**Compact capacitance diaphragm gauge for KF16 ports**

**Who needs it, and why**
- Builders of coating plant, load locks, sterilisers and vacuum ovens need absolute pressure up to 1000 Torr, whatever the gas.
- They want one small gauge that a technician can fit and zero without opening it.

**Volume and cost**
- 10,000 a year; factory cost at most €150.

**Must fit**
- ISO 2861 KF16 port: flange 30 mm across, 3 mm rim, 15° back, recess 17.2 × 2.5 mm for the centring ring.
- At least 13 mm behind the seal face kept clear for the clamp.
- Shielded 8-pole modular plug to IEC 60603-7, entering at the free end.

**Size and mass**
- At most 110 mm from seal face to free end; housing no wider or deeper than 32 mm.
- At most 150 g, since it hangs on the port.

**Performance**
- Linear 0 to 10 V output from a 15 to 30 V supply, using under 0.5 W.
- Works from 5 to 60 °C; flange bake at 100 °C, unpowered.
- Zero set with a straightened paper clip, up to 1.1 mm thick.

**Pressure and cleanliness**
- Bears 4 bar absolute; doesn't rupture at 6 bar.
- Leak rate under 1e-9 mbar l/s.
- No plastic, rubber or zinc in contact with the vacuum, apart from the port's own seal.
- No straight path for particles or vapour from chamber to sensing element. Any guard can be removed for cleaning.

**Handling**
- Withstands 100 N at the free end from any side.
- Cable pull: 50 N along the plug, 30 N across it.
- Enclosure IP40 with the cable plugged in.

# The design

## What the gauge has to survive

Full scale is 1000 Torr, or 0.133 MPa. The overload is three times that, 0.4 MPa, so the sensing element must be soft enough to read and strong enough for 4 bar. The worst handling load is 100 N near the top: about 74 mm above the lower case screws, it makes 7.4 N m. The brief rules out rubber seals inside.

## Turning pressure into picofarads

1. **An alumina diaphragm, 0.25 mm thick and free over 10 mm.** Its edge stress at 4 bar is 0.75 × 0.4 × 5² / 0.25² = 120 MPa, and 180 MPa at 6 bar. At 0.20 mm it would bear 188 MPa at 4 bar, and already touch the fixed electrode 15 µm above it. A 316L diaphragm of the same size would also see 120 MPa, over half its yield stress, and its zero could creep.

2. **A 15 µm gap.** The diaphragm's centre rises 2.6 µm at full scale. A fixed electrode 4.5 mm across gives 9.4 pF, plus 1.6 pF of fringe field: 11 pF at rest and about 12.5 pF at full scale. The upper plate is also the stop, reached at 7 to 8 bar.

3. **The gap is ground, not set by glue.** A recess 16 mm wide crosses the upper plate between two feet. The feet stand on the diaphragm while the solder glass sinks in firing, so glass thickness doesn't set the gap.

4. **Unequal glass seals.** The bore is 10 mm above the diaphragm and 12 mm below. Pressure therefore presses the diaphragm's root onto glass.

5. **A sealed reference vacuum.** A getter pellet sits in a pocket of the upper plate and reaches the gap through a 0.8 mm channel. A molybdenum spring holds it against the lid and keeps its force at the 450 °C of activation.

## Joining ceramic to a steel flange

6. **A Kovar sleeve between them.** Brazed directly to a 4 mm alumina stem, steel would shrink about 4 × 900 × 10e-6 = 0.036 mm more than the ceramic on cooling. Kovar follows alumina much more closely.

7. **The sleeve stands free.** It is welded at its foot, 18.5 mm below the braze, with 0.35 mm of air around it in the flange's well. Weld heat and screw forces don't reach the ceramic directly.

8. **Flange, neck and holder in one 316L piece.** This leaves one weld in the gas path. A slab 7 mm thick takes the housing screws. At its lower screw row, holes and countersinks leave a section modulus of about 75 mm³, so 7.4 N m gives about 100 MPa, below the 170 MPa yield of annealed bar.

9. **A removable baffle.** Twelve 1 mm holes surround a closed middle 6 mm across. A middle of 4.4 mm would cover the sleeve's 3 mm bore along the axis, but rays tilted about 4 to 6° could pass the holes round it and reach the diaphragm. A DIN 472 ring holds it, and both come out through the flange's mouth.

## Stacking it under a cable

10. **An upright board above the cell.** It measures 18.4 × 47.2 mm, or 868 mm². Round boards across a 32 mm housing with 1.5 mm walls would offer 660 mm² each, so two would be needed, with a connector between. An upright board also lets a right-angle socket face straight up.

11. **No heater.** The power limit leaves no room for one. A temperature sensor on the board is planned to correct the reading instead.

12. **Two earthed cans and two soft leads.** One can covers the cell, the other the converter's input. Hairpins of 0.3 mm copper wire let the board shift without loading the cell's pins.

## A housing that carries load and opens for wiring

13. **A zinc back shell with a 1.1 mm wall.** It carries the board, the screw threads and the earth path. A milled stainless housing with 1.5 mm walls would weigh about 88 × 84 × 1.5 × 0.008 = 89 g. With the 47 g flange, cell and electronics, that passes 150 g, and milling 10,000 housings works against the cost aim.

14. **Four M3 screws, 11 × 7.5 mm apart.** A push toward the back pries about the lower edge of the posts: 100 × 77 / 10.5 = 733 N on the upper pair, or about 370 N each. Each screw has 5 mm of thread in zinc, which bears more than the screw itself; an M3 in A2-70 yields at about 5 × 450 = 2250 N.

15. **A PC-ABS front shell that snaps on.** It closes after soldering and needs no visible screws. Four barbs have faces leaning 30°, which take up play and draw the seam shut. Ledges under the slab stop it lifting after 0.35 mm. A 30 N forward pull on the socket puts at most about 30 × 83 / 61 = 41 N on the upper pair of barbs.

16. **Zeroing from the back.** A 1.3 mm hole leads the pin to a switch between the board screws, which carry the push. Left open, it would admit a 1 mm wire, and a label over it would last only until the first zeroing. A soft plug therefore closes it, which the technician pulls out and pushes back. Its 1.5 mm shank is squeezed where the hole narrows to 1.4 mm, and a strap with a barb behind the wall keeps it captive.

## Making 10,000 a year

- **Flange:** turned from bar, with seal face and recess in one chucking; then milled and drilled.
- **Sleeve:** turned, and left bare for gold-copper braze.
- **Port, plates and lid:** pressed and fired alumina without undercuts; only working faces are ground or lapped.
- **Diaphragm:** punched from cast tape, fired, lapped and coated with gold.
- **Baffle, cell can and shield can:** stamped; the cell can is deep drawn.
- **Leads, feedthroughs and getter spring:** formed wire.
- **Back shell:** die cast with 1° outer and 2° core draft; catch pockets and threads are cut afterwards.
- **Front shell:** moulded, with slides for the top and barbs.
- **Zero plug:** moulded in TPU, soft enough for its barb to strip from the mould.
- **Board:** FR4.

Bought: socket, zero switch, getter, retaining ring and screws.

## From furnace to snap-fit

1. Metallise the ceramic's braze faces, then braze port to sleeve and pins to upper plate. Grind recess, feet and pin heads together.
2. Fuse the ceramic stack at 630 °C under argon.
3. Add spring and getter; seal the lid in vacuum. Leak-test.
4. Set the cell in the flange, turn its pins square to the slab, and weld. Leak-test again.
5. Fit baffle and ring; press on the cell can.
6. Push the zero plug into the back shell; screw in the board, then the sensor.
7. Solder the leads, then the shield can.
8. Hook the front shell over the socket, swing it shut, and calibrate.

## Against the brief

- **KF16 and clamp room:** met; the housing starts 15 mm behind the seal face.
- **Plug:** met; the socket's mouth is flush with the top.
- **Size:** met; 99 mm high, housing 28 × 28.3 mm, or 29.1 mm deep over the zero plug.
- **Mass:** met, at about 119 g.
- **Output, supply and power:** to be tested; the circuit is planned for 13 to 32 V and 0.3 W.
- **Temperature and bake:** to be tested. The plastic front passes 0.2 mm from the neck, so a 100 °C bake needs a trial.
- **4 and 6 bar:** 120 and 180 MPa calculated in the diaphragm; proof and burst to be tested.
- **Leak rate:** to be tested; every gas joint is welded, brazed or fused.
- **Clean materials:** met; the gas meets only stainless steel, Kovar, alumina, gold-copper braze and solder glass.
- **Straight path:** met. Rays that clear the sleeve and port cross the baffle at most 1.5 + 11.2 × 2.5 / 24.6 = 2.6 mm from the axis, and the parts' play adds under 0.2 mm; the closed middle reaches 3 mm.
- **Removable guard:** met.
- **Zeroing:** with the plug pulled out, a 1.1 mm pin reaches the switch, which needs 1.6 N; the circuit's response is to be tested.
- **100 N:** flange and screws hold by calculation; the complete housing is to be tested, above all from its plastic side.
- **Cable pull:** to be tested.
- **IP40:** to be tested with a 1 mm wire, above all beside the cable's latch. The zero hole is closed: the plug's 1.5 mm shank fills a hole that narrows to 1.4 mm round it. The strap's 1.9 mm post leaves only 0.1 mm in its own 2 mm hole.
- **Cost:** not costed. Casting, moulding, pressed ceramics and bought connectors serve it.

Two trade-offs remain: a fouled cell can't be cleaned, so the gauge is exchanged; and the output is planned to survive shorts and surges, but not the supply voltage for long.

design.py (build123d, millimetres) builds the pieces and their assembly, and ends with product, the parts list, where each made piece names the folder of its shop programs. Its other words: bodies: what moves as one, the first standing still; joins: how the copies of a body hold; joints: a tree, each at 0 in the pose drawn; flexible: thin and springy; stops: copies that meet at the end of a range; springs: their two ends; order: each copy with the way it comes from, and how far; show: about six seconds of the product at work; stands: false if it is held, hung or bolted down; mounted: what a wall, door or bench holds; yearly: how many are made in a year; spec: the ratings, loads, sizes and flows of such a product; turn: leaves its place by turning; fills: oil, gas, sand, potting or vacuum in a vessel, not drawn.

FILE: design.py
"""Capacitance diaphragm gauge, 1000 Torr, 0 to 10 V, on a KF16 flange."""
from math import hypot, pi, radians, tan

from build123d import *


# Flange: ISO 2861 KF16
FLANGE_D, RIM_T, TAPER, RIM_R = 30, 3, 15, 0.5
RECESS_D, RECESS_H, EDGE = 17.2, 2.5, 0.2  # takes the KF16 centring ring
NECK_D, NECK_FILLET = 12.7, 0.6
NECK_BORE, WELD_Z = 9, 16  # the cell's sleeve is welded to the floor of this bore
CONE_Z = RIM_T + (FLANGE_D - NECK_D) / 2 * tan(radians(TAPER))

# Housing
SHELL_Z, HEIGHT, SHELL_R, DEPTH = 15, 99, 14, 28.3
CREASE_X, CREASE_Y, REVEAL = 12.4, -9.3, 0.5
BACK_WALL, HORN_Y = 1.1, 8.2  # the back shell's rim shows in the top as far back as HORN_Y
PLAY, DRAFT, CORE_DRAFT = 0.1, 1, 2
FIT = 0.25  # gap in the top round the socket and the horns
FRONT_WALL, TOP_T, FLOOR_T, ROOM_X, ROOM_Y = 2, 1.7, 1.6, 10.6, -8.2
LIP_X, LIP_T, LIP_H = 12.4, 1, 2.7  # lips inside both seams
BARB_Z, BARB_L, BARB_H, BARB_LEAN, BARB_LAND = (38, 76), 5, 0.6, 30, 0.15  # two barbs on each lip; their leaning faces take up the play and draw the seam shut
CATCH_D, CATCH_W, CATCH_Y, CATCH_RUN = 8, 1.7, 1.05, 4.4  # pockets that take the barbs
STOP_X, STOP_LAP, STOP_GAP = 8, 1.5, 0.35  # two ledges reach under the flange's slab, so the front shell can't be pulled up
RIB_T, ROOT_R, RAIL_Y, BOSS_D, POST_D, WEB_W = 1, 0.4, 4, 4.4, 6, 2.5  # seats of board and slab
CRADLE_Z, RELIEF_WALL = 96.1, 0.7  # a notched rib locates the socket; the wall is thinner behind its shield legs
ZERO_Z, ZERO_HOLE, GUIDE_D, GUIDE_Y = 70.5, 1.3, 3.4, 11.4  # takes a pin of 1.1
SHANK_D, SHANK_L, STRAP_W, STRAP_T, TAB_L, TIE_Z, TIE_HOLE, TIE_BARB = 1.5, 2, 3, 0.7, 3, 58, 2, 2.5  # the zero hole's captive plug
ROOM_R, RAIL_X = SHELL_R - BACK_WALL, LIP_X + PLAY
CATCH_X = RAIL_X + BARB_H - CATCH_D / 2
LEDGE_Z = HEIGHT - TOP_T + 2 * HORN_Y * tan(radians(DRAFT))  # the top rests on the wall behind the horns

# Socket: IEC 60603-7 (RJ45), for a plug 11.7 wide with contacts at 1.02
JACK_W, JACK_FRONT, JACK_BACK = 15.8, -7, 7.3
PLUG_W, PLUG_H, PLUG_Y, STEP_W, STEP_H, LATCH_W = 11.9, 6.9, -3.4, 6.3, 1.7, 4.2
JACK_L, PLUG_DEPTH, LATCH_DOWN, CONTACT_PITCH = 16.5, 13, 2.5, 1.02
PEG_D, PEG_SPAN, PEG_DOWN, EAR_DOWN = 3.1, 11.43, 6.3, 9.35
TAIL_D, TAIL_L, TAIL_PITCH, TAIL_ROWS = 0.45, 3.2, 1.27, (12.65, 15.19)
JACK_PEGS = [(side * PEG_SPAN / 2, -PEG_DOWN) for side in (-1, 1)]
JACK_TAILS = [((3.5 - n) * TAIL_PITCH, -TAIL_ROWS[n % 2]) for n in range(8)]
JACK_EARS = [(side * (JACK_W - 0.3) / 2, -EAR_DOWN) for side in (-1, 1)]

# The flange's upper end, milled to a slab under a collar; case screws; baffle
BLOCK_D, SLAB_Z, SLAB_H, SLAB_T, COLLAR_T = 21, 18, 15, 7, 1
SPIGOT_D, SPIGOT_H, WELL_D, WELL_H, SLEEVE_SEAT = 19.5, 3.5, 5.5, 19.5, 4  # a knurl raises the spigot further into the cell can
CASE_THREAD, CASE_PITCH, CASE_SCREW_L, CASE_TAP_H, CASE_SPAN = 3, 0.5, 12, 6.8, (11, 7.5)
CASE_HOLE, SINK_D = 3.4, 6.72  # countersinks for ISO 10642, which leave the housing no play
BAFFLE_SEAT, BAFFLE_T, BAFFLE_HOLE, BAFFLE_CIRCLE, BAFFLE_HOLES = 10, 0.5, 1, 7, 12
CLIP_Z, CLIP_T, GROOVE_D, GROOVE_W = 3.3, 1, 10.4, 1.1  # DIN 472 for a bore of 10
BAFFLE_D, BAFFLE_Z = BAFFLE_SEAT - PLAY, CLIP_Z + CLIP_T
SEAT_Z = BAFFLE_Z + BAFFLE_T + PLAY / 2
SLAB_Y, SLAB_MID, CAN_Z = SLAB_T / 2, SLAB_Z + SLAB_H / 2, SLAB_Z + SLAB_H + COLLAR_T
SPIGOT_TOP = CAN_Z + SPIGOT_H
WELL_Z = SPIGOT_TOP - WELL_H
CASE_SCREWS = [(x * CASE_SPAN[0] / 2, SLAB_MID + z * CASE_SPAN[1] / 2) for z in (-1, 1) for x in (-1, 1)]

# Ceramic cell on its Kovar sleeve
SLEEVE_TAIL, SLEEVE_BORE, SLEEVE_D, BRAZE_BORE, SLEEVE_H, BRAZE_LAP, BRAZE_GAP = 3.95, 3, 4.8, 4, 19, 2.5, 0.03
PORT_D, PORT_T, PORT_SUNK, STEM_L, STEM_R, PORT_BORE = 7, 1, 0.5, 3.5, 0.4, 2
CELL_D, LOWER_T, UPPER_T, DIAPHRAGM_T = 18, 2.5, 4.5, 0.25
FREE_D, CHAMBER_D, CHAMBER_H = 10, 12, 0.4  # bores of the upper and lower glass seals: the upper one bears the diaphragm's root, in compression
GAP, GAP_W, ELECTRODE_D = 0.015, 16, 4.5  # a recess ground across the upper plate, between two feet, is the electrode gap
GLASS, SEAT_PLAY = 0.02, 0.2  # room for printed solder glass; play of port and lid in their fired seats
GETTER_AT, POCKET_D, POCKET_H, CHANNEL_D = (0, -3.8), 3, 2.8, 0.8
GETTER_D, GETTER_T, LID_D, LID_T, LID_SUNK = 2.6, 1.2, 5, 0.6, 0.8
SPRING_D, SPRING_WIRE, SPRING_FREE = 2.4, 0.2, 2.1
PIN_D, PIN_L, HEAD_D, HEAD_T, PIN_HOLE, PIN_Y, FILLER_D, FILLER_H = 0.6, 9, 1.3, 0.5, 0.75, 1.8, 1.4, 1
SENSE_X, DRIVE_X = 0, 6.4  # one pin ends in the fixed electrode, the other over the diaphragm's clamped rim
SPRING_L, STEM_D = POCKET_H + GLASS - GETTER_T, BRAZE_BORE - 2 * BRAZE_GAP
PORT_Z = WELL_Z + SLEEVE_H - BRAZE_LAP + STEM_L
LOWER_Z = PORT_Z + PORT_T + GLASS - PORT_SUNK
DIAPHRAGM_Z = LOWER_Z + LOWER_T + GLASS
UPPER_Z = DIAPHRAGM_Z + DIAPHRAGM_T
POCKET_Z = UPPER_Z + UPPER_T - LID_SUNK - POCKET_H

# Sensing, in MPa, mm and pF; at 4 bar the diaphragm bears 120 and the glass 6 in tension; it lands on the upper plate at 7 bar
FULL_SCALE, MODULUS, POISSON, FRINGE = 0.1333, 370e3, 0.22, 1.6
STROKE = 3 * FULL_SCALE * (FREE_D / 2) ** 4 * (1 - POISSON**2) / (16 * MODULUS * DIAPHRAGM_T**3)  # 0.0026 at full scale
CAPACITANCE = 8.854e-3 * pi * ELECTRODE_D**2 / 4 / GAP + FRINGE  # 11 at rest, rising to 13; the converter reads up to 21

# Board, screens, leads and switch
BOARD_W, BOARD_L, BOARD_T, BOARD_Z = 18.4, 47.2, 1, 48
BOARD_SCREWS, BOARD_RIB = (63, 78.5), 48.6  # their heights
BOARD_THREAD, BOARD_PITCH, BOARD_SCREW_L, BOARD_TAP_H = 2, 0.4, 4, 4.3
MOUNT_HOLE, PEG_HOLE, TAIL_HOLE, EAR_HOLE, LEAD_HOLE = 2.2, 3.25, 0.8, 1.2, 0.6
CAN_H, CAN_T, CAN_R, CAN_HOLE, CAN_GRIP = 13, 0.4, 1.2, 2.4, 0.1
SHIELD_W, SHIELD_L, SHIELD_H, SHIELD_T, SHIELD_R, LEG_W, LEG_L = 16, 12, 7, 0.3, 0.3, 1, 1.8
LEAD_D, LEAD_R, LEAD_LAP, LEAD_LOOP, LEAD_Z = 0.3, 1, 2, 3, 50.5
SWITCH_W, SWITCH_L, SWITCH_H = 4.2, 3.2, 1.9
BUTTON_D, BUTTON_H, TRAVEL = 2.2, 0.6, 0.2
BOARD_BACK = JACK_BACK + BOARD_T
LEAD_RUN = BOARD_BACK + 1 - PIN_Y
LEAD_X = [x - (PIN_D + LEAD_D) / 2 for x in (SENSE_X, DRIVE_X)]
LEAD_HOLES = [(x - LEAD_LOOP, LEAD_Z) for x in LEAD_X]
SHIELD_LEGS = [(side * (SHIELD_W - SHIELD_T) / 2, BOARD_Z + SHIELD_L / 2) for side in (-1, 1)]
THREADS = [(BOARD_BACK, [(0, z) for z in BOARD_SCREWS], BOARD_THREAD, BOARD_PITCH, BOARD_TAP_H),  # in the back shell: face, places, size, pitch, depth
           (SLAB_Y, CASE_SCREWS, CASE_THREAD, CASE_PITCH, CASE_TAP_H)]

UP = (Align.CENTER, Align.CENTER, Align.MIN)
DOWN = (Align.CENTER, Align.CENTER, Align.MAX)
AFT = (Align.CENTER, Align.MIN)


def leaning(z, angle=0):
    """A plane that is z high at the seams and rises toward the back by angle."""
    return Plane.XY.offset(z).rotated((angle, 0, 0))


def between(section, low, high):
    """The section as an upright prism between two leaning planes."""
    with BuildPart() as prism:
        extrude(section, HEIGHT + 5, dir=(0, 0, 1))
        split(bisect_by=low, keep=Keep.TOP)
        split(bisect_by=high, keep=Keep.BOTTOM)
    return prism.part


def facing_back(y):
    """A sketch plane at y whose normal points to the back; its coordinates are (z, x)."""
    return Plane.ZX.offset(y)


def disc(d, t, bore=0):
    with BuildPart() as plate:
        Cylinder(d / 2, t, align=UP)
        if bore:
            Hole(bore / 2)
    return plate.part


def make_flange():
    """Flange, neck and cell holder in one piece."""
    with BuildPart() as flange:
        with BuildSketch(Plane.XZ) as half:
            Polygon((RECESS_D / 2, 0), (FLANGE_D / 2, 0), (FLANGE_D / 2, RIM_T), (NECK_D / 2, CONE_Z), (NECK_D / 2, SLAB_Z),
                    (0, SLAB_Z), (0, RECESS_H), (RECESS_D / 2, RECESS_H), align=None)
            fillet(half.vertices().sort_by_distance((NECK_D / 2, CONE_Z))[0], NECK_FILLET)
            fillet(half.vertices().group_by(Axis.X)[-1], RIM_R)
            chamfer(half.vertices().sort_by_distance((RECESS_D / 2, 0))[0], EDGE)
        revolve(axis=Axis.Z)
        for d, low, high in (BLOCK_D, SLAB_Z, CAN_Z), (SPIGOT_D, CAN_Z, SPIGOT_TOP):
            with Locations((0, 0, low)):
                Cylinder(d / 2, high - low, align=UP)
        chamfer(flange.edges().sort_by(Axis.Z)[-1], 2 * EDGE)
        for d, low, high in ((BAFFLE_SEAT, 0, SEAT_Z), (GROOVE_D, CLIP_Z, CLIP_Z + GROOVE_W), (NECK_BORE, 0, WELD_Z),
                             (SLEEVE_SEAT, WELD_Z, WELL_Z), (WELL_D, WELL_Z, SPIGOT_TOP)):
            with Locations((0, 0, low)):
                Cylinder(d / 2, high - low, align=UP, mode=Mode.SUBTRACT)
        with Locations((0, 0, SLAB_Z)), GridLocations(0, SLAB_T + BLOCK_D, 1, 2):
            Box(BLOCK_D, BLOCK_D, SLAB_H, align=UP, mode=Mode.SUBTRACT)
        with Locations(Plane.XZ.offset(SLAB_Y)), Locations(*CASE_SCREWS):
            CounterSinkHole(CASE_HOLE / 2, SINK_D / 2, SLAB_T, 90)
    return flange.part


def make_baffle():
    with BuildPart() as baffle:
        Cylinder(BAFFLE_D / 2, BAFFLE_T, align=UP)
        with PolarLocations(BAFFLE_CIRCLE / 2, BAFFLE_HOLES):
            Hole(BAFFLE_HOLE / 2)
    return baffle.part


def make_baffle_clip():
    """DIN 472, as fitted."""
    with BuildPart() as clip:
        with BuildSketch():
            Circle(GROOVE_D / 2)
            Circle(GROOVE_D / 2 - 1.2, mode=Mode.SUBTRACT)
            Rectangle(2.6, GROOVE_D, align=AFT, mode=Mode.SUBTRACT)
            with Locations((0, 3)), GridLocations(4, 0, 2, 1):
                Circle(1.2)
                Circle(0.6, mode=Mode.SUBTRACT)
        extrude(amount=CLIP_T)
    return clip.part


def make_cell_sleeve():
    """It shrinks as the ceramic does, and stands free in the flange's well, so that neither the weld's heat nor the case screws reach the port in its top."""
    with BuildPart() as sleeve:
        Cylinder(SLEEVE_D / 2, SLEEVE_H, align=UP)
        Cylinder(SLEEVE_TAIL / 2, WELL_Z - WELD_Z, align=DOWN)
        with Locations((0, 0, SLEEVE_H)):
            CounterBoreHole(SLEEVE_BORE / 2, BRAZE_BORE / 2, BRAZE_LAP)
    return sleeve.part


def make_cell_port():
    with BuildPart() as port:
        Cylinder(PORT_D / 2, PORT_T, align=UP)
        Cylinder(STEM_D / 2, STEM_L, align=DOWN)
        fillet(port.edges().filter_by_position(Axis.Z, 0, 0).sort_by(SortBy.RADIUS)[0], STEM_R)
        Hole(PORT_BORE / 2)
    return port.part


def make_lower_plate():
    with BuildPart() as plate:
        Cylinder(CELL_D / 2, LOWER_T, align=UP)
        Cylinder((PORT_D + SEAT_PLAY) / 2, PORT_SUNK, align=UP, mode=Mode.SUBTRACT)
        with Locations((0, 0, LOWER_T)):
            CounterBoreHole(PORT_BORE / 2, CHAMBER_D / 2, CHAMBER_H)
    return plate.part


def make_diaphragm():
    """A gold film on its upper face is the moving electrode; a spoke ties it to a ring under the drive pin, so it may lie at any angle."""
    return disc(CELL_D, DIAPHRAGM_T)


def upper_pressing():
    """The upper plate before its recess is ground."""
    with BuildPart() as plate:
        Cylinder(CELL_D / 2, UPPER_T, align=UP)
        with Locations((*GETTER_AT, UPPER_T)):
            CounterBoreHole(CHANNEL_D / 2, POCKET_D / 2, LID_SUNK + POCKET_H)
            Hole((LID_D + SEAT_PLAY) / 2, LID_SUNK)
        with Locations(*[(x, PIN_Y, UPPER_T) for x in (SENSE_X, DRIVE_X)]):
            CounterBoreHole(PIN_HOLE / 2, FILLER_D / 2, FILLER_H)  # takes a ring of braze
        with Locations(*[(x, PIN_Y) for x in (SENSE_X, DRIVE_X)]):
            Cylinder(FILLER_D / 2, GAP + HEAD_T, align=UP, mode=Mode.SUBTRACT)
    return plate.part


def make_upper_plate():
    """The recess holds the fixed electrode and, outside FREE_D, the glass seal, which sinks in the firing until the feet stand on the diaphragm."""
    with BuildPart() as plate:
        add(upper_pressing())
        Box(2 * CELL_D, GAP_W, GAP, align=UP, mode=Mode.SUBTRACT)
    return plate.part


def make_feedthrough():
    """Its head seats in the upper plate, and is ground flush with the recess."""
    with BuildPart() as pin:
        Cylinder(HEAD_D / 2, HEAD_T, align=UP)
        Cylinder(PIN_D / 2, PIN_L, align=UP)
    return pin.part


def make_getter_spring():
    return disc(SPRING_D, SPRING_L, SPRING_D - 2 * SPRING_WIRE)


def make_getter():
    return disc(GETTER_D, GETTER_T)


def make_getter_lid():
    return disc(LID_D, LID_T)


def cup(d, h, r):
    with BuildPart() as solid:
        Cylinder(d / 2, h, align=UP)
        fillet(solid.edges().sort_by(Axis.Z)[-1], r)
    return solid.part


def make_cell_can():
    bore = SPIGOT_D - CAN_GRIP
    with BuildPart() as can:
        add(cup(bore + 2 * CAN_T, CAN_H, CAN_R + CAN_T))
        add(cup(bore, CAN_H - CAN_T, CAN_R), mode=Mode.SUBTRACT)
        with Locations((SENSE_X, PIN_Y), (DRIVE_X, PIN_Y)):
            Hole(CAN_HOLE / 2)
    return can.part


def make_cell_lead():
    """A hairpin of fine soft wire: it gives in every direction, so the board doesn't load the cell's pins."""
    with BuildPart() as lead:
        with BuildLine():
            FilletPolyline((0, 0, -LEAD_LAP), (0, 0, LEAD_LOOP), (-LEAD_LOOP, 0, LEAD_LOOP), (-LEAD_LOOP, 0, 0), (-LEAD_LOOP, LEAD_RUN, 0), radius=LEAD_R)
        with BuildSketch(Plane.XY.offset(-LEAD_LAP)):
            Circle(LEAD_D / 2)
        sweep()
    return lead.part


def folded(plane, width, *points):
    """A strip of the shield's tinplate, along the points of its middle line."""
    with BuildPart() as strip:
        with BuildSketch(plane):
            with BuildLine():
                FilletPolyline(*points, radius=SHIELD_R + SHIELD_T / 2)
            trace(line_width=SHIELD_T)
        extrude(amount=width / 2, both=True)
    return strip.part


def make_shield_can():
    """Its roof lies on z = 0, and three walls rise to the board; two legs go through it."""
    relief, mid = 2 * (SHIELD_R + SHIELD_T), SHIELD_T / 2
    x, roof = SHIELD_W / 2 - mid, SHIELD_L - relief
    with BuildPart() as can:
        add(folded(Plane.XZ.offset(-roof / 2), roof, (-x, SHIELD_H), (-x, mid), (x, mid), (x, SHIELD_H)))
        add(folded(Plane.YZ, SHIELD_W - 2 * relief, (roof, mid), (SHIELD_L - mid, mid), (SHIELD_L - mid, SHIELD_H)))
        with Locations((0, SHIELD_L / 2, SHIELD_H)), GridLocations(2 * x, 0, 2, 1):
            Box(SHIELD_T, LEG_W, LEG_L, align=UP)
    return can.part


def make_board():
    with BuildPart() as board:
        with BuildSketch():
            Rectangle(BOARD_W, BOARD_L, align=AFT)
            with Locations((0, HEIGHT - BOARD_Z)):
                for d, places in (PEG_HOLE, JACK_PEGS), (TAIL_HOLE, JACK_TAILS), (EAR_HOLE, JACK_EARS):
                    with Locations(*places):
                        Circle(d / 2, mode=Mode.SUBTRACT)
            with Locations((0, -BOARD_Z)):
                for d, places in (MOUNT_HOLE, [(0, z) for z in BOARD_SCREWS]), (LEAD_HOLE, LEAD_HOLES), (EAR_HOLE, SHIELD_LEGS):
                    with Locations(*places):
                        Circle(d / 2, mode=Mode.SUBTRACT)
        extrude(amount=BOARD_T)
    return board.part


def make_socket():
    """Its mouth lies on z = 0; the latch is on the board's side."""
    with BuildPart() as jack:
        with Locations((0, (JACK_FRONT + JACK_BACK) / 2)):
            Box(JACK_W, JACK_BACK - JACK_FRONT, JACK_L, align=DOWN)
        with BuildSketch(), Locations((0, PLUG_Y)):
            Rectangle(PLUG_W, PLUG_H, align=AFT)
            Rectangle(STEP_W, PLUG_H + STEP_H, align=AFT)
        extrude(amount=-PLUG_DEPTH, mode=Mode.SUBTRACT)
        with Locations((0, JACK_BACK)):
            Box(LATCH_W, PLUG_H, PEG_DOWN, align=DOWN, mode=Mode.SUBTRACT)
            with Locations((0, 0, -LATCH_DOWN)):  # shoulders that the plug's latch catches under
                Box(STEP_W, PLUG_H, PEG_DOWN - LATCH_DOWN, align=DOWN, mode=Mode.SUBTRACT)
        with BuildSketch(*[Plane.YZ.offset((n - 3.5) * CONTACT_PITCH) for n in range(8)]):  # contacts
            Polygon((PLUG_Y, -PLUG_DEPTH), (PLUG_Y + 2, -PLUG_DEPTH), (PLUG_Y, -3), align=None)
        extrude(amount=TAIL_D / 2, both=True)
        with BuildSketch(Plane.XZ.offset(-JACK_BACK)):
            with Locations(*JACK_PEGS):
                Circle(PEG_D / 2)
            with Locations(*JACK_TAILS):
                Circle(TAIL_D / 2)
            with Locations(*JACK_EARS):
                Rectangle(0.3, 1)
        extrude(amount=-TAIL_L)
    return jack.part


def make_zero_switch():
    with BuildPart() as switch:
        Box(SWITCH_L, SWITCH_W, SWITCH_H, align=UP)
        with Locations((0, 0, SWITCH_H)):
            Hole(BUTTON_D / 2 + 0.05, BUTTON_H + TRAVEL)
    return switch.part


def make_zero_button():
    return disc(BUTTON_D, 2 * BUTTON_H)


def front_outline():
    with BuildSketch() as outline:
        with BuildLine():
            TangentArc((SHELL_R, 0), (CREASE_X, CREASE_Y), tangent=(0, -1))
            ThreePointArc((CREASE_X, CREASE_Y), (0, SHELL_R - DEPTH), (-CREASE_X, CREASE_Y))
            TangentArc((-SHELL_R, 0), (-CREASE_X, CREASE_Y), tangent=(0, -1))
            Line((-SHELL_R, 0), (SHELL_R, 0))
        make_face()
        with GridLocations(2 * SHELL_R, 0, 2, 1):  # the reveal along each seam
            Rectangle(2 * REVEAL, 2 * REVEAL, mode=Mode.SUBTRACT)
    return outline.sketch


def front_room():
    x = LIP_X - LIP_T
    with BuildSketch() as room:
        with BuildLine():
            Polyline((-ROOM_X, ROOM_Y), (-x, 0), (x, 0), (ROOM_X, ROOM_Y))
            ThreePointArc((ROOM_X, ROOM_Y), (0, SHELL_R - DEPTH + FRONT_WALL), (-ROOM_X, ROOM_Y))
        make_face()
    return room.sketch


def overhang():
    """The top's back half; the back shell's two horns rise into its notches and lock it."""
    with BuildSketch() as top:
        Circle(SHELL_R)
        split(bisect_by=facing_back(HORN_Y + FIT))
        Circle(ROOM_R - FIT)
        split(bisect_by=facing_back(0))
    return top.sketch


def window():
    """Its front edge takes the cable's forward pull off the board."""
    with BuildSketch() as hole, Locations((0, JACK_FRONT - PLAY)):
        Rectangle(JACK_W + 2 * FIT, JACK_BACK - JACK_FRONT + PLAY + FIT, align=AFT)
    return hole.sketch


def barbs():
    """Seen from above. The lead-in is under 30 degrees; the catch face rides on the pocket's edge and keeps the lip sprung."""
    root, tip = LIP_X - LIP_H * tan(radians(CORE_DRAFT)), LIP_X + BARB_H
    catch = lambda x: (x, CATCH_Y + (x - RAIL_X - PLAY / 2) * tan(radians(BARB_LEAN)))
    with BuildSketch() as pair:
        Polygon(catch(root), catch(tip), (tip, catch(tip)[1] + BARB_LAND), (root, LIP_H), align=None)
        mirror(about=Plane.YZ)
    return pair.sketch


def make_front_shell():
    ceiling, slope = leaning(HEIGHT - TOP_T, DRAFT), LIP_H * tan(radians(CORE_DRAFT))
    with BuildSketch() as lips:
        Polygon((LIP_X - LIP_T, 0), (LIP_X, 0), (LIP_X - slope, LIP_H), (LIP_X - LIP_T + slope, LIP_H), align=None)
        mirror(about=Plane.YZ)
    with BuildSketch() as ledges:
        add(front_room())
        split(bisect_by=facing_back(STOP_LAP - SLAB_Y), keep=Keep.BOTTOM)
        Rectangle(2 * STOP_X, 2 * DEPTH, mode=Mode.SUBTRACT)
    with BuildPart() as shell:
        add(between(front_outline(), leaning(SHELL_Z, -DRAFT), leaning(HEIGHT)))
        add(between(front_room(), leaning(SHELL_Z + FLOOR_T, -2 * DRAFT), ceiling), mode=Mode.SUBTRACT)
        fillet(shell.edges(Select.LAST).filter_by(lambda edge: (edge @ 0.5).Y < -REVEAL), FRONT_WALL / 4)
        add(between(overhang(), ceiling, leaning(HEIGHT)))
        add(between(lips.sketch, leaning(SHELL_Z + FLOOR_T, CORE_DRAFT), leaning(HEIGHT)))
        add(between(ledges.sketch, leaning(SHELL_Z + FLOOR_T / 2), leaning(SLAB_Z - STOP_GAP - SLAB_Y * tan(radians(DRAFT)), -DRAFT)))
        with BuildSketch(*[Plane.XY.offset(z) for z in BARB_Z]):
            add(barbs())
        extrude(amount=BARB_L / 2, both=True)
        add(between(window(), leaning(HEIGHT - 2 * TOP_T), leaning(HEIGHT + 1)), mode=Mode.SUBTRACT)
        Cylinder(NECK_D / 2 + 2 * PLAY, SHELL_Z + 2 * FLOOR_T, align=UP, mode=Mode.SUBTRACT)
    return shell.part


def half_round(r):
    with BuildSketch() as half:
        Circle(r)
        split(bisect_by=facing_back(0))
    return half.sketch


def zero_hole():
    """The funnel for the zeroing pin."""
    with BuildPart() as funnel, Locations(facing_back(GUIDE_Y)), Locations((ZERO_Z, 0)):
        Cone(ZERO_HOLE / 2, ZERO_HOLE / 2 + 2 * PLAY, SHELL_R - GUIDE_Y, align=UP)
    return funnel.part


def boss(d, y, z):
    """A drafted post with its face at y, which runs back into the wall."""
    with BuildPart() as post:
        with BuildSketch(facing_back(y)), Locations((z, 0)):
            Circle(d / 2)
        extrude(amount=SHELL_R - y, taper=-2 * CORE_DRAFT)
    return post.part


def slab_seat():
    """Four posts for the case screws, tied to each other and to the wall."""
    (across, up), face = CASE_SPAN, facing_back(SLAB_Y).shift_origin((0, SLAB_Y, SLAB_MID))
    with BuildPart() as seat:
        with BuildSketch(face), GridLocations(up, across, 2, 2):
            Circle(POST_D / 2)
        extrude(amount=SHELL_R - SLAB_Y, taper=-CORE_DRAFT)
        with BuildSketch(face), GridLocations(0, across, 1, 2):
            Rectangle(up, WEB_W)
        extrude(amount=SHELL_R - SLAB_Y, taper=-CORE_DRAFT)
        with BuildSketch(face), GridLocations(up, 0, 2, 1):
            Rectangle(RIB_T, 2 * SHELL_R)
        extrude(amount=SHELL_R - SLAB_Y, taper=-CORE_DRAFT)
    return seat.part


def on_wall(edge):
    """Where ribs and posts meet the wall."""
    middle = edge @ 0.5
    return middle.Z > SLAB_Z and abs(hypot(middle.X, middle.Y) - ROOM_R) < 0.01


def back_casting():
    """The back shell as it leaves the die, before its pockets and threads are cut."""
    outer = between(half_round(SHELL_R), leaning(SHELL_Z, DRAFT), leaning(HEIGHT, -DRAFT))
    with BuildSketch() as rails:
        Polygon((RAIL_X, 0), (SHELL_R, 0), (SHELL_R, RAIL_Y), (RAIL_X - RAIL_Y * tan(radians(CORE_DRAFT)), RAIL_Y), align=None)
        mirror(about=Plane.YZ)
    with BuildSketch() as rebate, Locations((0, HORN_Y)):  # the top lies over the wall behind the horns
        Rectangle(2 * SHELL_R, SHELL_R, align=AFT)
    with BuildPart() as shell:
        add(outer)
        add(between(half_round(ROOM_R), leaning(SHELL_Z + BACK_WALL, CORE_DRAFT), leaning(HEIGHT + 1)), mode=Mode.SUBTRACT)
        fillet(shell.edges(Select.LAST).filter_by(GeomType.ELLIPSE).sort_by(Axis.Z)[0], ROOT_R)
        for y, z in (BOARD_BACK, BOARD_RIB), (RAIL_Y, CRADLE_Z):
            with BuildSketch(facing_back(y)), Locations((z, 0)):
                Rectangle(RIB_T, 2 * SHELL_R)
            extrude(amount=SHELL_R - y, taper=-CORE_DRAFT)
        add([slab_seat(), boss(GUIDE_D, GUIDE_Y, ZERO_Z), *[boss(BOSS_D, BOARD_BACK, z) for z in BOARD_SCREWS]])
        add(outer, mode=Mode.INTERSECT)
        fillet(shell.edges().filter_by(GeomType.BSPLINE).filter_by(on_wall), ROOT_R)
        add(between(rails.sketch, leaning(SHELL_Z), leaning(HEIGHT - TOP_T - 3 * PLAY, CORE_DRAFT)) & outer)
        with BuildSketch(facing_back(JACK_BACK)), Locations((CRADLE_Z, 0)):  # the socket's notch
            Rectangle(3 * RIB_T, JACK_W + 2 * PLAY)
        extrude(amount=-JACK_BACK, taper=-CORE_DRAFT, mode=Mode.SUBTRACT)
        with BuildSketch(Plane.XY.offset(HEIGHT - EAR_DOWN)):  # room for its shield legs
            with Locations(*[(x, JACK_BACK) for x, _ in JACK_EARS]):
                Rectangle(2 * RIB_T, SHELL_R, align=AFT)
            Circle(SHELL_R - RELIEF_WALL, mode=Mode.INTERSECT)
        extrude(amount=1.5 * RIB_T, both=True, mode=Mode.SUBTRACT)
        add(between(rebate.sketch, leaning(LEDGE_Z, -DRAFT), leaning(HEIGHT + 1)), mode=Mode.SUBTRACT)
        Cylinder(NECK_D / 2 + 2 * PLAY, SLAB_Z, align=UP, mode=Mode.SUBTRACT)
        add(zero_hole(), mode=Mode.SUBTRACT)
        with Locations(facing_back(ROOM_R - PLAY)), Locations((TIE_Z, 0)):  # holds the zero plug's strap
            Cone(TIE_HOLE / 2, TIE_HOLE / 2 + PLAY, BACK_WALL + 2 * PLAY, align=UP, mode=Mode.SUBTRACT)
        for y, places, d, pitch, depth in THREADS:  # cored leads for the drill
            with Locations(facing_back(y)), Locations(*[(z, x) for x, z in places]):
                Cone((d - pitch) / 2 - PLAY, (d - pitch) / 2 - PLAY - depth * tan(radians(CORE_DRAFT)), depth, align=UP, mode=Mode.SUBTRACT)
    return shell.part


def make_back_shell():
    with BuildPart() as shell:
        add(back_casting())
        with BuildSketch(facing_back(CATCH_Y)), Locations(*[(z, side * CATCH_X) for z in BARB_Z for side in (-1, 1)]):
            SlotCenterToCenter(CATCH_RUN, CATCH_D)
        extrude(amount=CATCH_W, mode=Mode.SUBTRACT)
        for y, places, d, pitch, depth in THREADS:
            with Locations(Plane.XZ.offset(-y)), Locations(*places):
                CounterBoreHole((d - pitch) / 2, d / 2, depth, depth + 1.5 * pitch)
    return shell.part


def make_zero_plug():
    """Its soft shank is squeezed in the zero hole; a barb behind the wall keeps the strap, which can turn aside about it."""
    face, barb_l = SHELL_R + PLAY / 2, 1.2
    with BuildPart() as plug:
        with BuildSketch(facing_back(face)), Locations(((TIE_Z + ZERO_Z + TAB_L) / 2, 0)):
            SlotCenterToCenter(ZERO_Z + TAB_L - TIE_Z, STRAP_W)
        extrude(amount=STRAP_T)
        for d, z in (SHANK_D, ZERO_Z), (TIE_HOLE - PLAY, TIE_Z):
            with BuildSketch(facing_back(face)), Locations((z, 0)):
                Circle(d / 2)
            extrude(amount=-SHANK_L)
        with Locations(facing_back(ROOM_R - PLAY - barb_l)), Locations((TIE_Z, 0)):
            Cone(TIE_HOLE / 2 - 2 * PLAY, TIE_BARB / 2, barb_l, align=UP)
    return plug.part


def make_case_screw():
    """ISO 10642 M3, A2-70, with a locking patch."""
    with BuildPart() as screw:
        Cylinder(CASE_THREAD / 2, CASE_SCREW_L, align=DOWN)
        Cone(CASE_THREAD / 2, SINK_D / 2, (SINK_D - CASE_THREAD) / 2, align=DOWN)
        with BuildSketch():
            RegularPolygon(1, 6, major_radius=False)
        extrude(amount=-1.2, mode=Mode.SUBTRACT)
    return screw.part


def make_board_screw():
    """ISO 7045 M2, with a locking patch."""
    with BuildPart() as screw:
        add(cup(4, 1.6, 0.8))
        Cylinder(BOARD_THREAD / 2, BOARD_SCREW_L, align=DOWN)
        with BuildSketch(Plane.XY.offset(1.6)):
            Rectangle(2.1, 0.5)
            Rectangle(0.5, 2.1)
        extrude(amount=-0.9, mode=Mode.SUBTRACT)
    return screw.part


if __name__ == "__main__":
    pin, lead, case_screw, screw = make_feedthrough(), make_cell_lead(), make_case_screw(), make_board_screw()
    to_front, to_back = Rot(90, 0, 0), Plane.ZX.location
    assembly = Compound(children=[
        Pos(0, 0, 0) * make_flange(),  # Flange-1
        Pos(0, 0, BAFFLE_Z) * make_baffle(),  # Baffle-1
        Pos(0, 0, CLIP_Z) * make_baffle_clip(),  # Baffle clip-1
        Pos(0, 0, WELL_Z) * make_cell_sleeve(),  # Cell sleeve-1
        Pos(0, 0, PORT_Z) * make_cell_port(),  # Cell port-1
        Pos(0, 0, LOWER_Z) * make_lower_plate(),  # Lower plate-1
        Pos(0, 0, DIAPHRAGM_Z) * make_diaphragm(),  # Diaphragm-1
        Pos(0, 0, UPPER_Z) * make_upper_plate(),  # Upper plate-1
        *[Pos(x, PIN_Y, UPPER_Z + GAP) * pin for x in (SENSE_X, DRIVE_X)],  # Feedthrough
        Pos(*GETTER_AT, POCKET_Z) * make_getter_spring(),  # Getter spring-1
        Pos(*GETTER_AT, POCKET_Z + SPRING_L) * make_getter(),  # Getter-1
        Pos(*GETTER_AT, POCKET_Z + POCKET_H + GLASS) * make_getter_lid(),  # Getter lid-1
        Pos(0, 0, CAN_Z) * make_cell_can(),  # Cell can-1
        *[Pos(x, PIN_Y, LEAD_Z) * lead for x in LEAD_X],  # Cell lead
        Pos(0, BOARD_BACK, BOARD_Z) * to_front * make_board(),  # Board-1
        Pos(0, JACK_BACK - SHIELD_H, BOARD_Z) * Rot(-90, 0, 180) * make_shield_can(),  # Shield can-1
        Pos(0, 0, HEIGHT) * make_socket(),  # Socket-1
        Pos(0, BOARD_BACK, ZERO_Z) * to_back * make_zero_switch(),  # Zero switch-1
        Pos(0, BOARD_BACK + SWITCH_H - BUTTON_H, ZERO_Z) * to_back * make_zero_button(),  # Zero button-1
        Pos(0, 0, 0) * make_back_shell(),  # Back shell-1
        Pos(0, 0, 0) * make_zero_plug(),  # Zero plug-1
        Pos(0, 0, 0) * make_front_shell(),  # Front shell-1
        *[Pos(x, -SLAB_Y, z) * to_front * case_screw for x, z in CASE_SCREWS],  # Case screw
        *[Pos(0, JACK_BACK, z) * to_front * screw for z in BOARD_SCREWS],  # Board screw
    ])

STEEL, ALUMINA, KOVAR, TINPLATE = "stainless steel 316L", "ceramic Al2O3", "nickel alloy Kovar", "steel DC01"
SWITCH = "SMD tactile switch 4.2 x 3.2 x 2.5, 1.6 N, 16 V 50 mA"
ABOVE, BELOW, FRONT, BACK = [0, 0, 1], [0, 0, -1], [0, -1, 0], [0, 1, 0]
STACK = ["Cell port-1", "Lower plate-1", "Diaphragm-1", "Upper plate-1"]
WETTED = ["Flange-1", "Baffle-1", "Baffle clip-1", "Cell sleeve-1", *STACK[:-1]]


def made(name, material, finish, **more):
    return {name: {"folder": name.lower().replace(" ", "_"), "material": material, "finish": finish, **more}}


def put(copy, way, travel=20):
    return {"put": [copy], "from": way, "travel": travel}


product = {
    "name": "Capacitance diaphragm gauge, KF16",
    "yearly": 10000,
    "pieces": {
        **made("Flange", STEEL, "polished stainless steel"),
        **made("Baffle", STEEL, "stainless steel"),
        **made("Cell sleeve", KOVAR, "steel"),
        **made("Cell port", ALUMINA, "white ceramic"),
        **made("Lower plate", ALUMINA, "white ceramic"),
        **made("Diaphragm", ALUMINA, "gold"),
        **made("Upper plate", ALUMINA, "white ceramic"),
        **made("Feedthrough", KOVAR, "nickel"),
        **made("Getter spring", "molybdenum", "dark steel"),  # keeps its force while the getter is activated at 450 C
        **made("Getter lid", ALUMINA, "white ceramic"),
        **made("Cell can", TINPLATE, "tin"),
        **made("Cell lead", "copper", "tin"),
        **made("Board", "FR4", "green"),
        **made("Shield can", TINPLATE, "tin"),
        **made("Back shell", "zinc", "chrome"),
        **made("Front shell", "PC-ABS", "#4d5373 plastic"),
        **made("Zero plug", "TPU", "black plastic", flexible=True),
        "Baffle clip": {"bought": "internal retaining ring DIN 472 10 x 1, stainless 316", "finish": "stainless steel", "material": "stainless steel 316", "grams": 0.3, "flexible": True},
        "Getter": {"bought": "non-evaporable getter pellet Zr-V-Fe 2.6 x 1.2", "finish": "dark grey", "grams": 0.03},
        "Socket": {"bought": "shielded RJ45 8P8C jack, right angle, legs 3.2, 1.5 A", "finish": "nickel", "inside": "#3a3a38 plastic", "grams": 5},
        "Zero switch": {"bought": SWITCH, "finish": "stainless steel", "grams": 0.1},
        "Zero button": {"bought": SWITCH, "finish": "black plastic", "grams": 0.01},
        "Case screw": {"bought": f"ISO10642 M{CASE_THREAD}x{CASE_SCREW_L}", "finish": "stainless steel"},
        "Board screw": {"bought": f"ISO7045 M{BOARD_THREAD}x{BOARD_SCREW_L}", "finish": "stainless steel"},
    },
    "bodies": {"gauge": ["Flange-1"], "button": ["Zero button-1"]},
    "joins": [
        ["Cell port-1", "Cell sleeve-1", "braze"],  # with gold-copper, in a vacuum furnace
        *[[f"Feedthrough-{n}", "Upper plate-1", "braze"] for n in (1, 2)],
        *[[low, high, "glue"] for low, high in zip(STACK, STACK[1:])],  # glaze joints of printed solder glass, fired under argon at 630 C
        ["Feedthrough-2", "Diaphragm-1", "glue"],  # the silver-filled dot on the pin's end fuses to the film in the same firing
        ["Getter lid-1", "Upper plate-1", "glue"],  # a glaze joint of lower-melting solder glass, fired in vacuum
        ["Cell sleeve-1", "Flange-1", "weld"],  # by laser, on the vacuum side, once the cell is tested and its pins are turned square to the slab
        ["Cell can-1", "Flange-1", "press"],  # over the knurl, down to the collar
        *[[f"Cell lead-{n}", other, "solder"] for n in (1, 2) for other in (f"Feedthrough-{n}", "Board-1")],
        *[[part, "Board-1", "solder"] for part in ("Socket-1", "Zero switch-1", "Shield can-1")],
        ["Front shell-1", "Back shell-1", "snap"],
        ["Zero plug-1", "Back shell-1", "press"],  # pulled out by hand for zeroing; its strap stays
    ],
    "joints": [{"name": "zero", "type": "slide", "on": "gauge", "moves": "button", "at": [0, BOARD_BACK + SWITCH_H, ZERO_Z],
                "axis": FRONT, "range": [0, TRAVEL]}],
    "stops": [{"joint": "zero", "at": TRAVEL, "between": ["Zero button-1", "Zero switch-1"]}],
    "springs": [{"copy": "Getter spring-1", "from": ["gauge", [*GETTER_AT, POCKET_Z]], "to": ["gauge", [*GETTER_AT, POCKET_Z + SPRING_L]]}],
    "order": [
        {"group": "reference plate", "steps": [{"put": ["Upper plate-1"]}, {"put": ["Feedthrough-1", "Feedthrough-2"], "from": BELOW, "travel": 10}]},
        {"group": "electronics", "steps": [
            {"put": ["Board-1"]}, {"put": ["Zero switch-1", "Zero button-1"], "from": BACK, "travel": 10}, put("Socket-1", FRONT)]},
        {"group": "cell", "steps": [
            {"put": ["Cell sleeve-1"]}, *[put(copy, ABOVE) for copy in (*STACK[:-1], "@reference plate", "Getter spring-1", "Getter-1", "Getter lid-1")]]},
        {"group": "sensor", "steps": [
            {"put": ["Flange-1"]}, put("@cell", ABOVE, 25), put("Baffle-1", BELOW), put("Baffle clip-1", BELOW), put("Cell can-1", ABOVE)]},
        {"put": ["Back shell-1"]},
        put("Zero plug-1", BACK),
        put("@electronics", FRONT, 25),
        {"put": ["Board screw-1", "Board screw-2"], "from": FRONT, "travel": 25},
        put("@sensor", FRONT, 35),
        {"put": [f"Case screw-{n}" for n in (1, 2, 3, 4)], "from": FRONT, "travel": 25},
        put("Cell lead-1", FRONT), put("Cell lead-2", FRONT), put("Shield can-1", FRONT),  # wired last, when nothing moves any more
        {"put": ["Front shell-1"], "turn": {"at": [0, SHELL_R, HEIGHT], "axis": [1, 0, 0], "angle": -7},
         "path": [[0, 0, TOP_T + 3 * PLAY], [0, -35, 0]]},  # hooked over socket and horns, then swung shut
    ],
    "show": [{"move": {"zero": at}, "seconds": 1.5} for at in (TRAVEL, 0, TRAVEL, 0)],
    "fills": [{"in": "Upper plate-1", "of": "vacuum", "litres": 1e-5}],
    "stands": False,
    "mounted": ["Flange-1"],
    "spec": {
        "size": [FLANGE_D, FLANGE_D, HEIGHT], "grams": 110,
        "mates": [["Flange-1", "KF16 flange", [0, 0, 0], BELOW]],
        "vacuum": WETTED, "wetted": WETTED, "meets": ["N2", "Ar", "O2", "water vapour"], "mbar": 0.05, "bar": 4,
        "bake_c": 110, "range_c": [0, 70], "volts": 24, "watts": 0.3, "ip": 40,
        "full_scale_mbar": round(FULL_SCALE * 1e4), "stroke_um": round(STROKE * 1e3, 1), "picofarads": round(CAPACITANCE, 1), "output_volts": [0, 10],
        "flows": [{"of": "nitrogen", "bar": 4, "in": [0, 0, RECESS_H], "out": [0, 0, LOWER_Z + LOWER_T - CHAMBER_H], "bore": 0.9}],
        "loads": [{"in": "Flange-1", "bar": 4}, {"joint": "zero", "newtons": 10}, {"on": "Socket-1", "newtons": 50, "way": ABOVE},
                  {"on": "Socket-1", "newtons": 30, "way": FRONT}, {"on": "Back shell-1", "newtons": 100, "way": FRONT, "at": [0, SHELL_R, CRADLE_Z]},
                  {"on": "Back shell-1", "newtons": 100, "way": [1, 0, 0], "at": [-SHELL_R, 1, CRADLE_Z]}],
    },
}
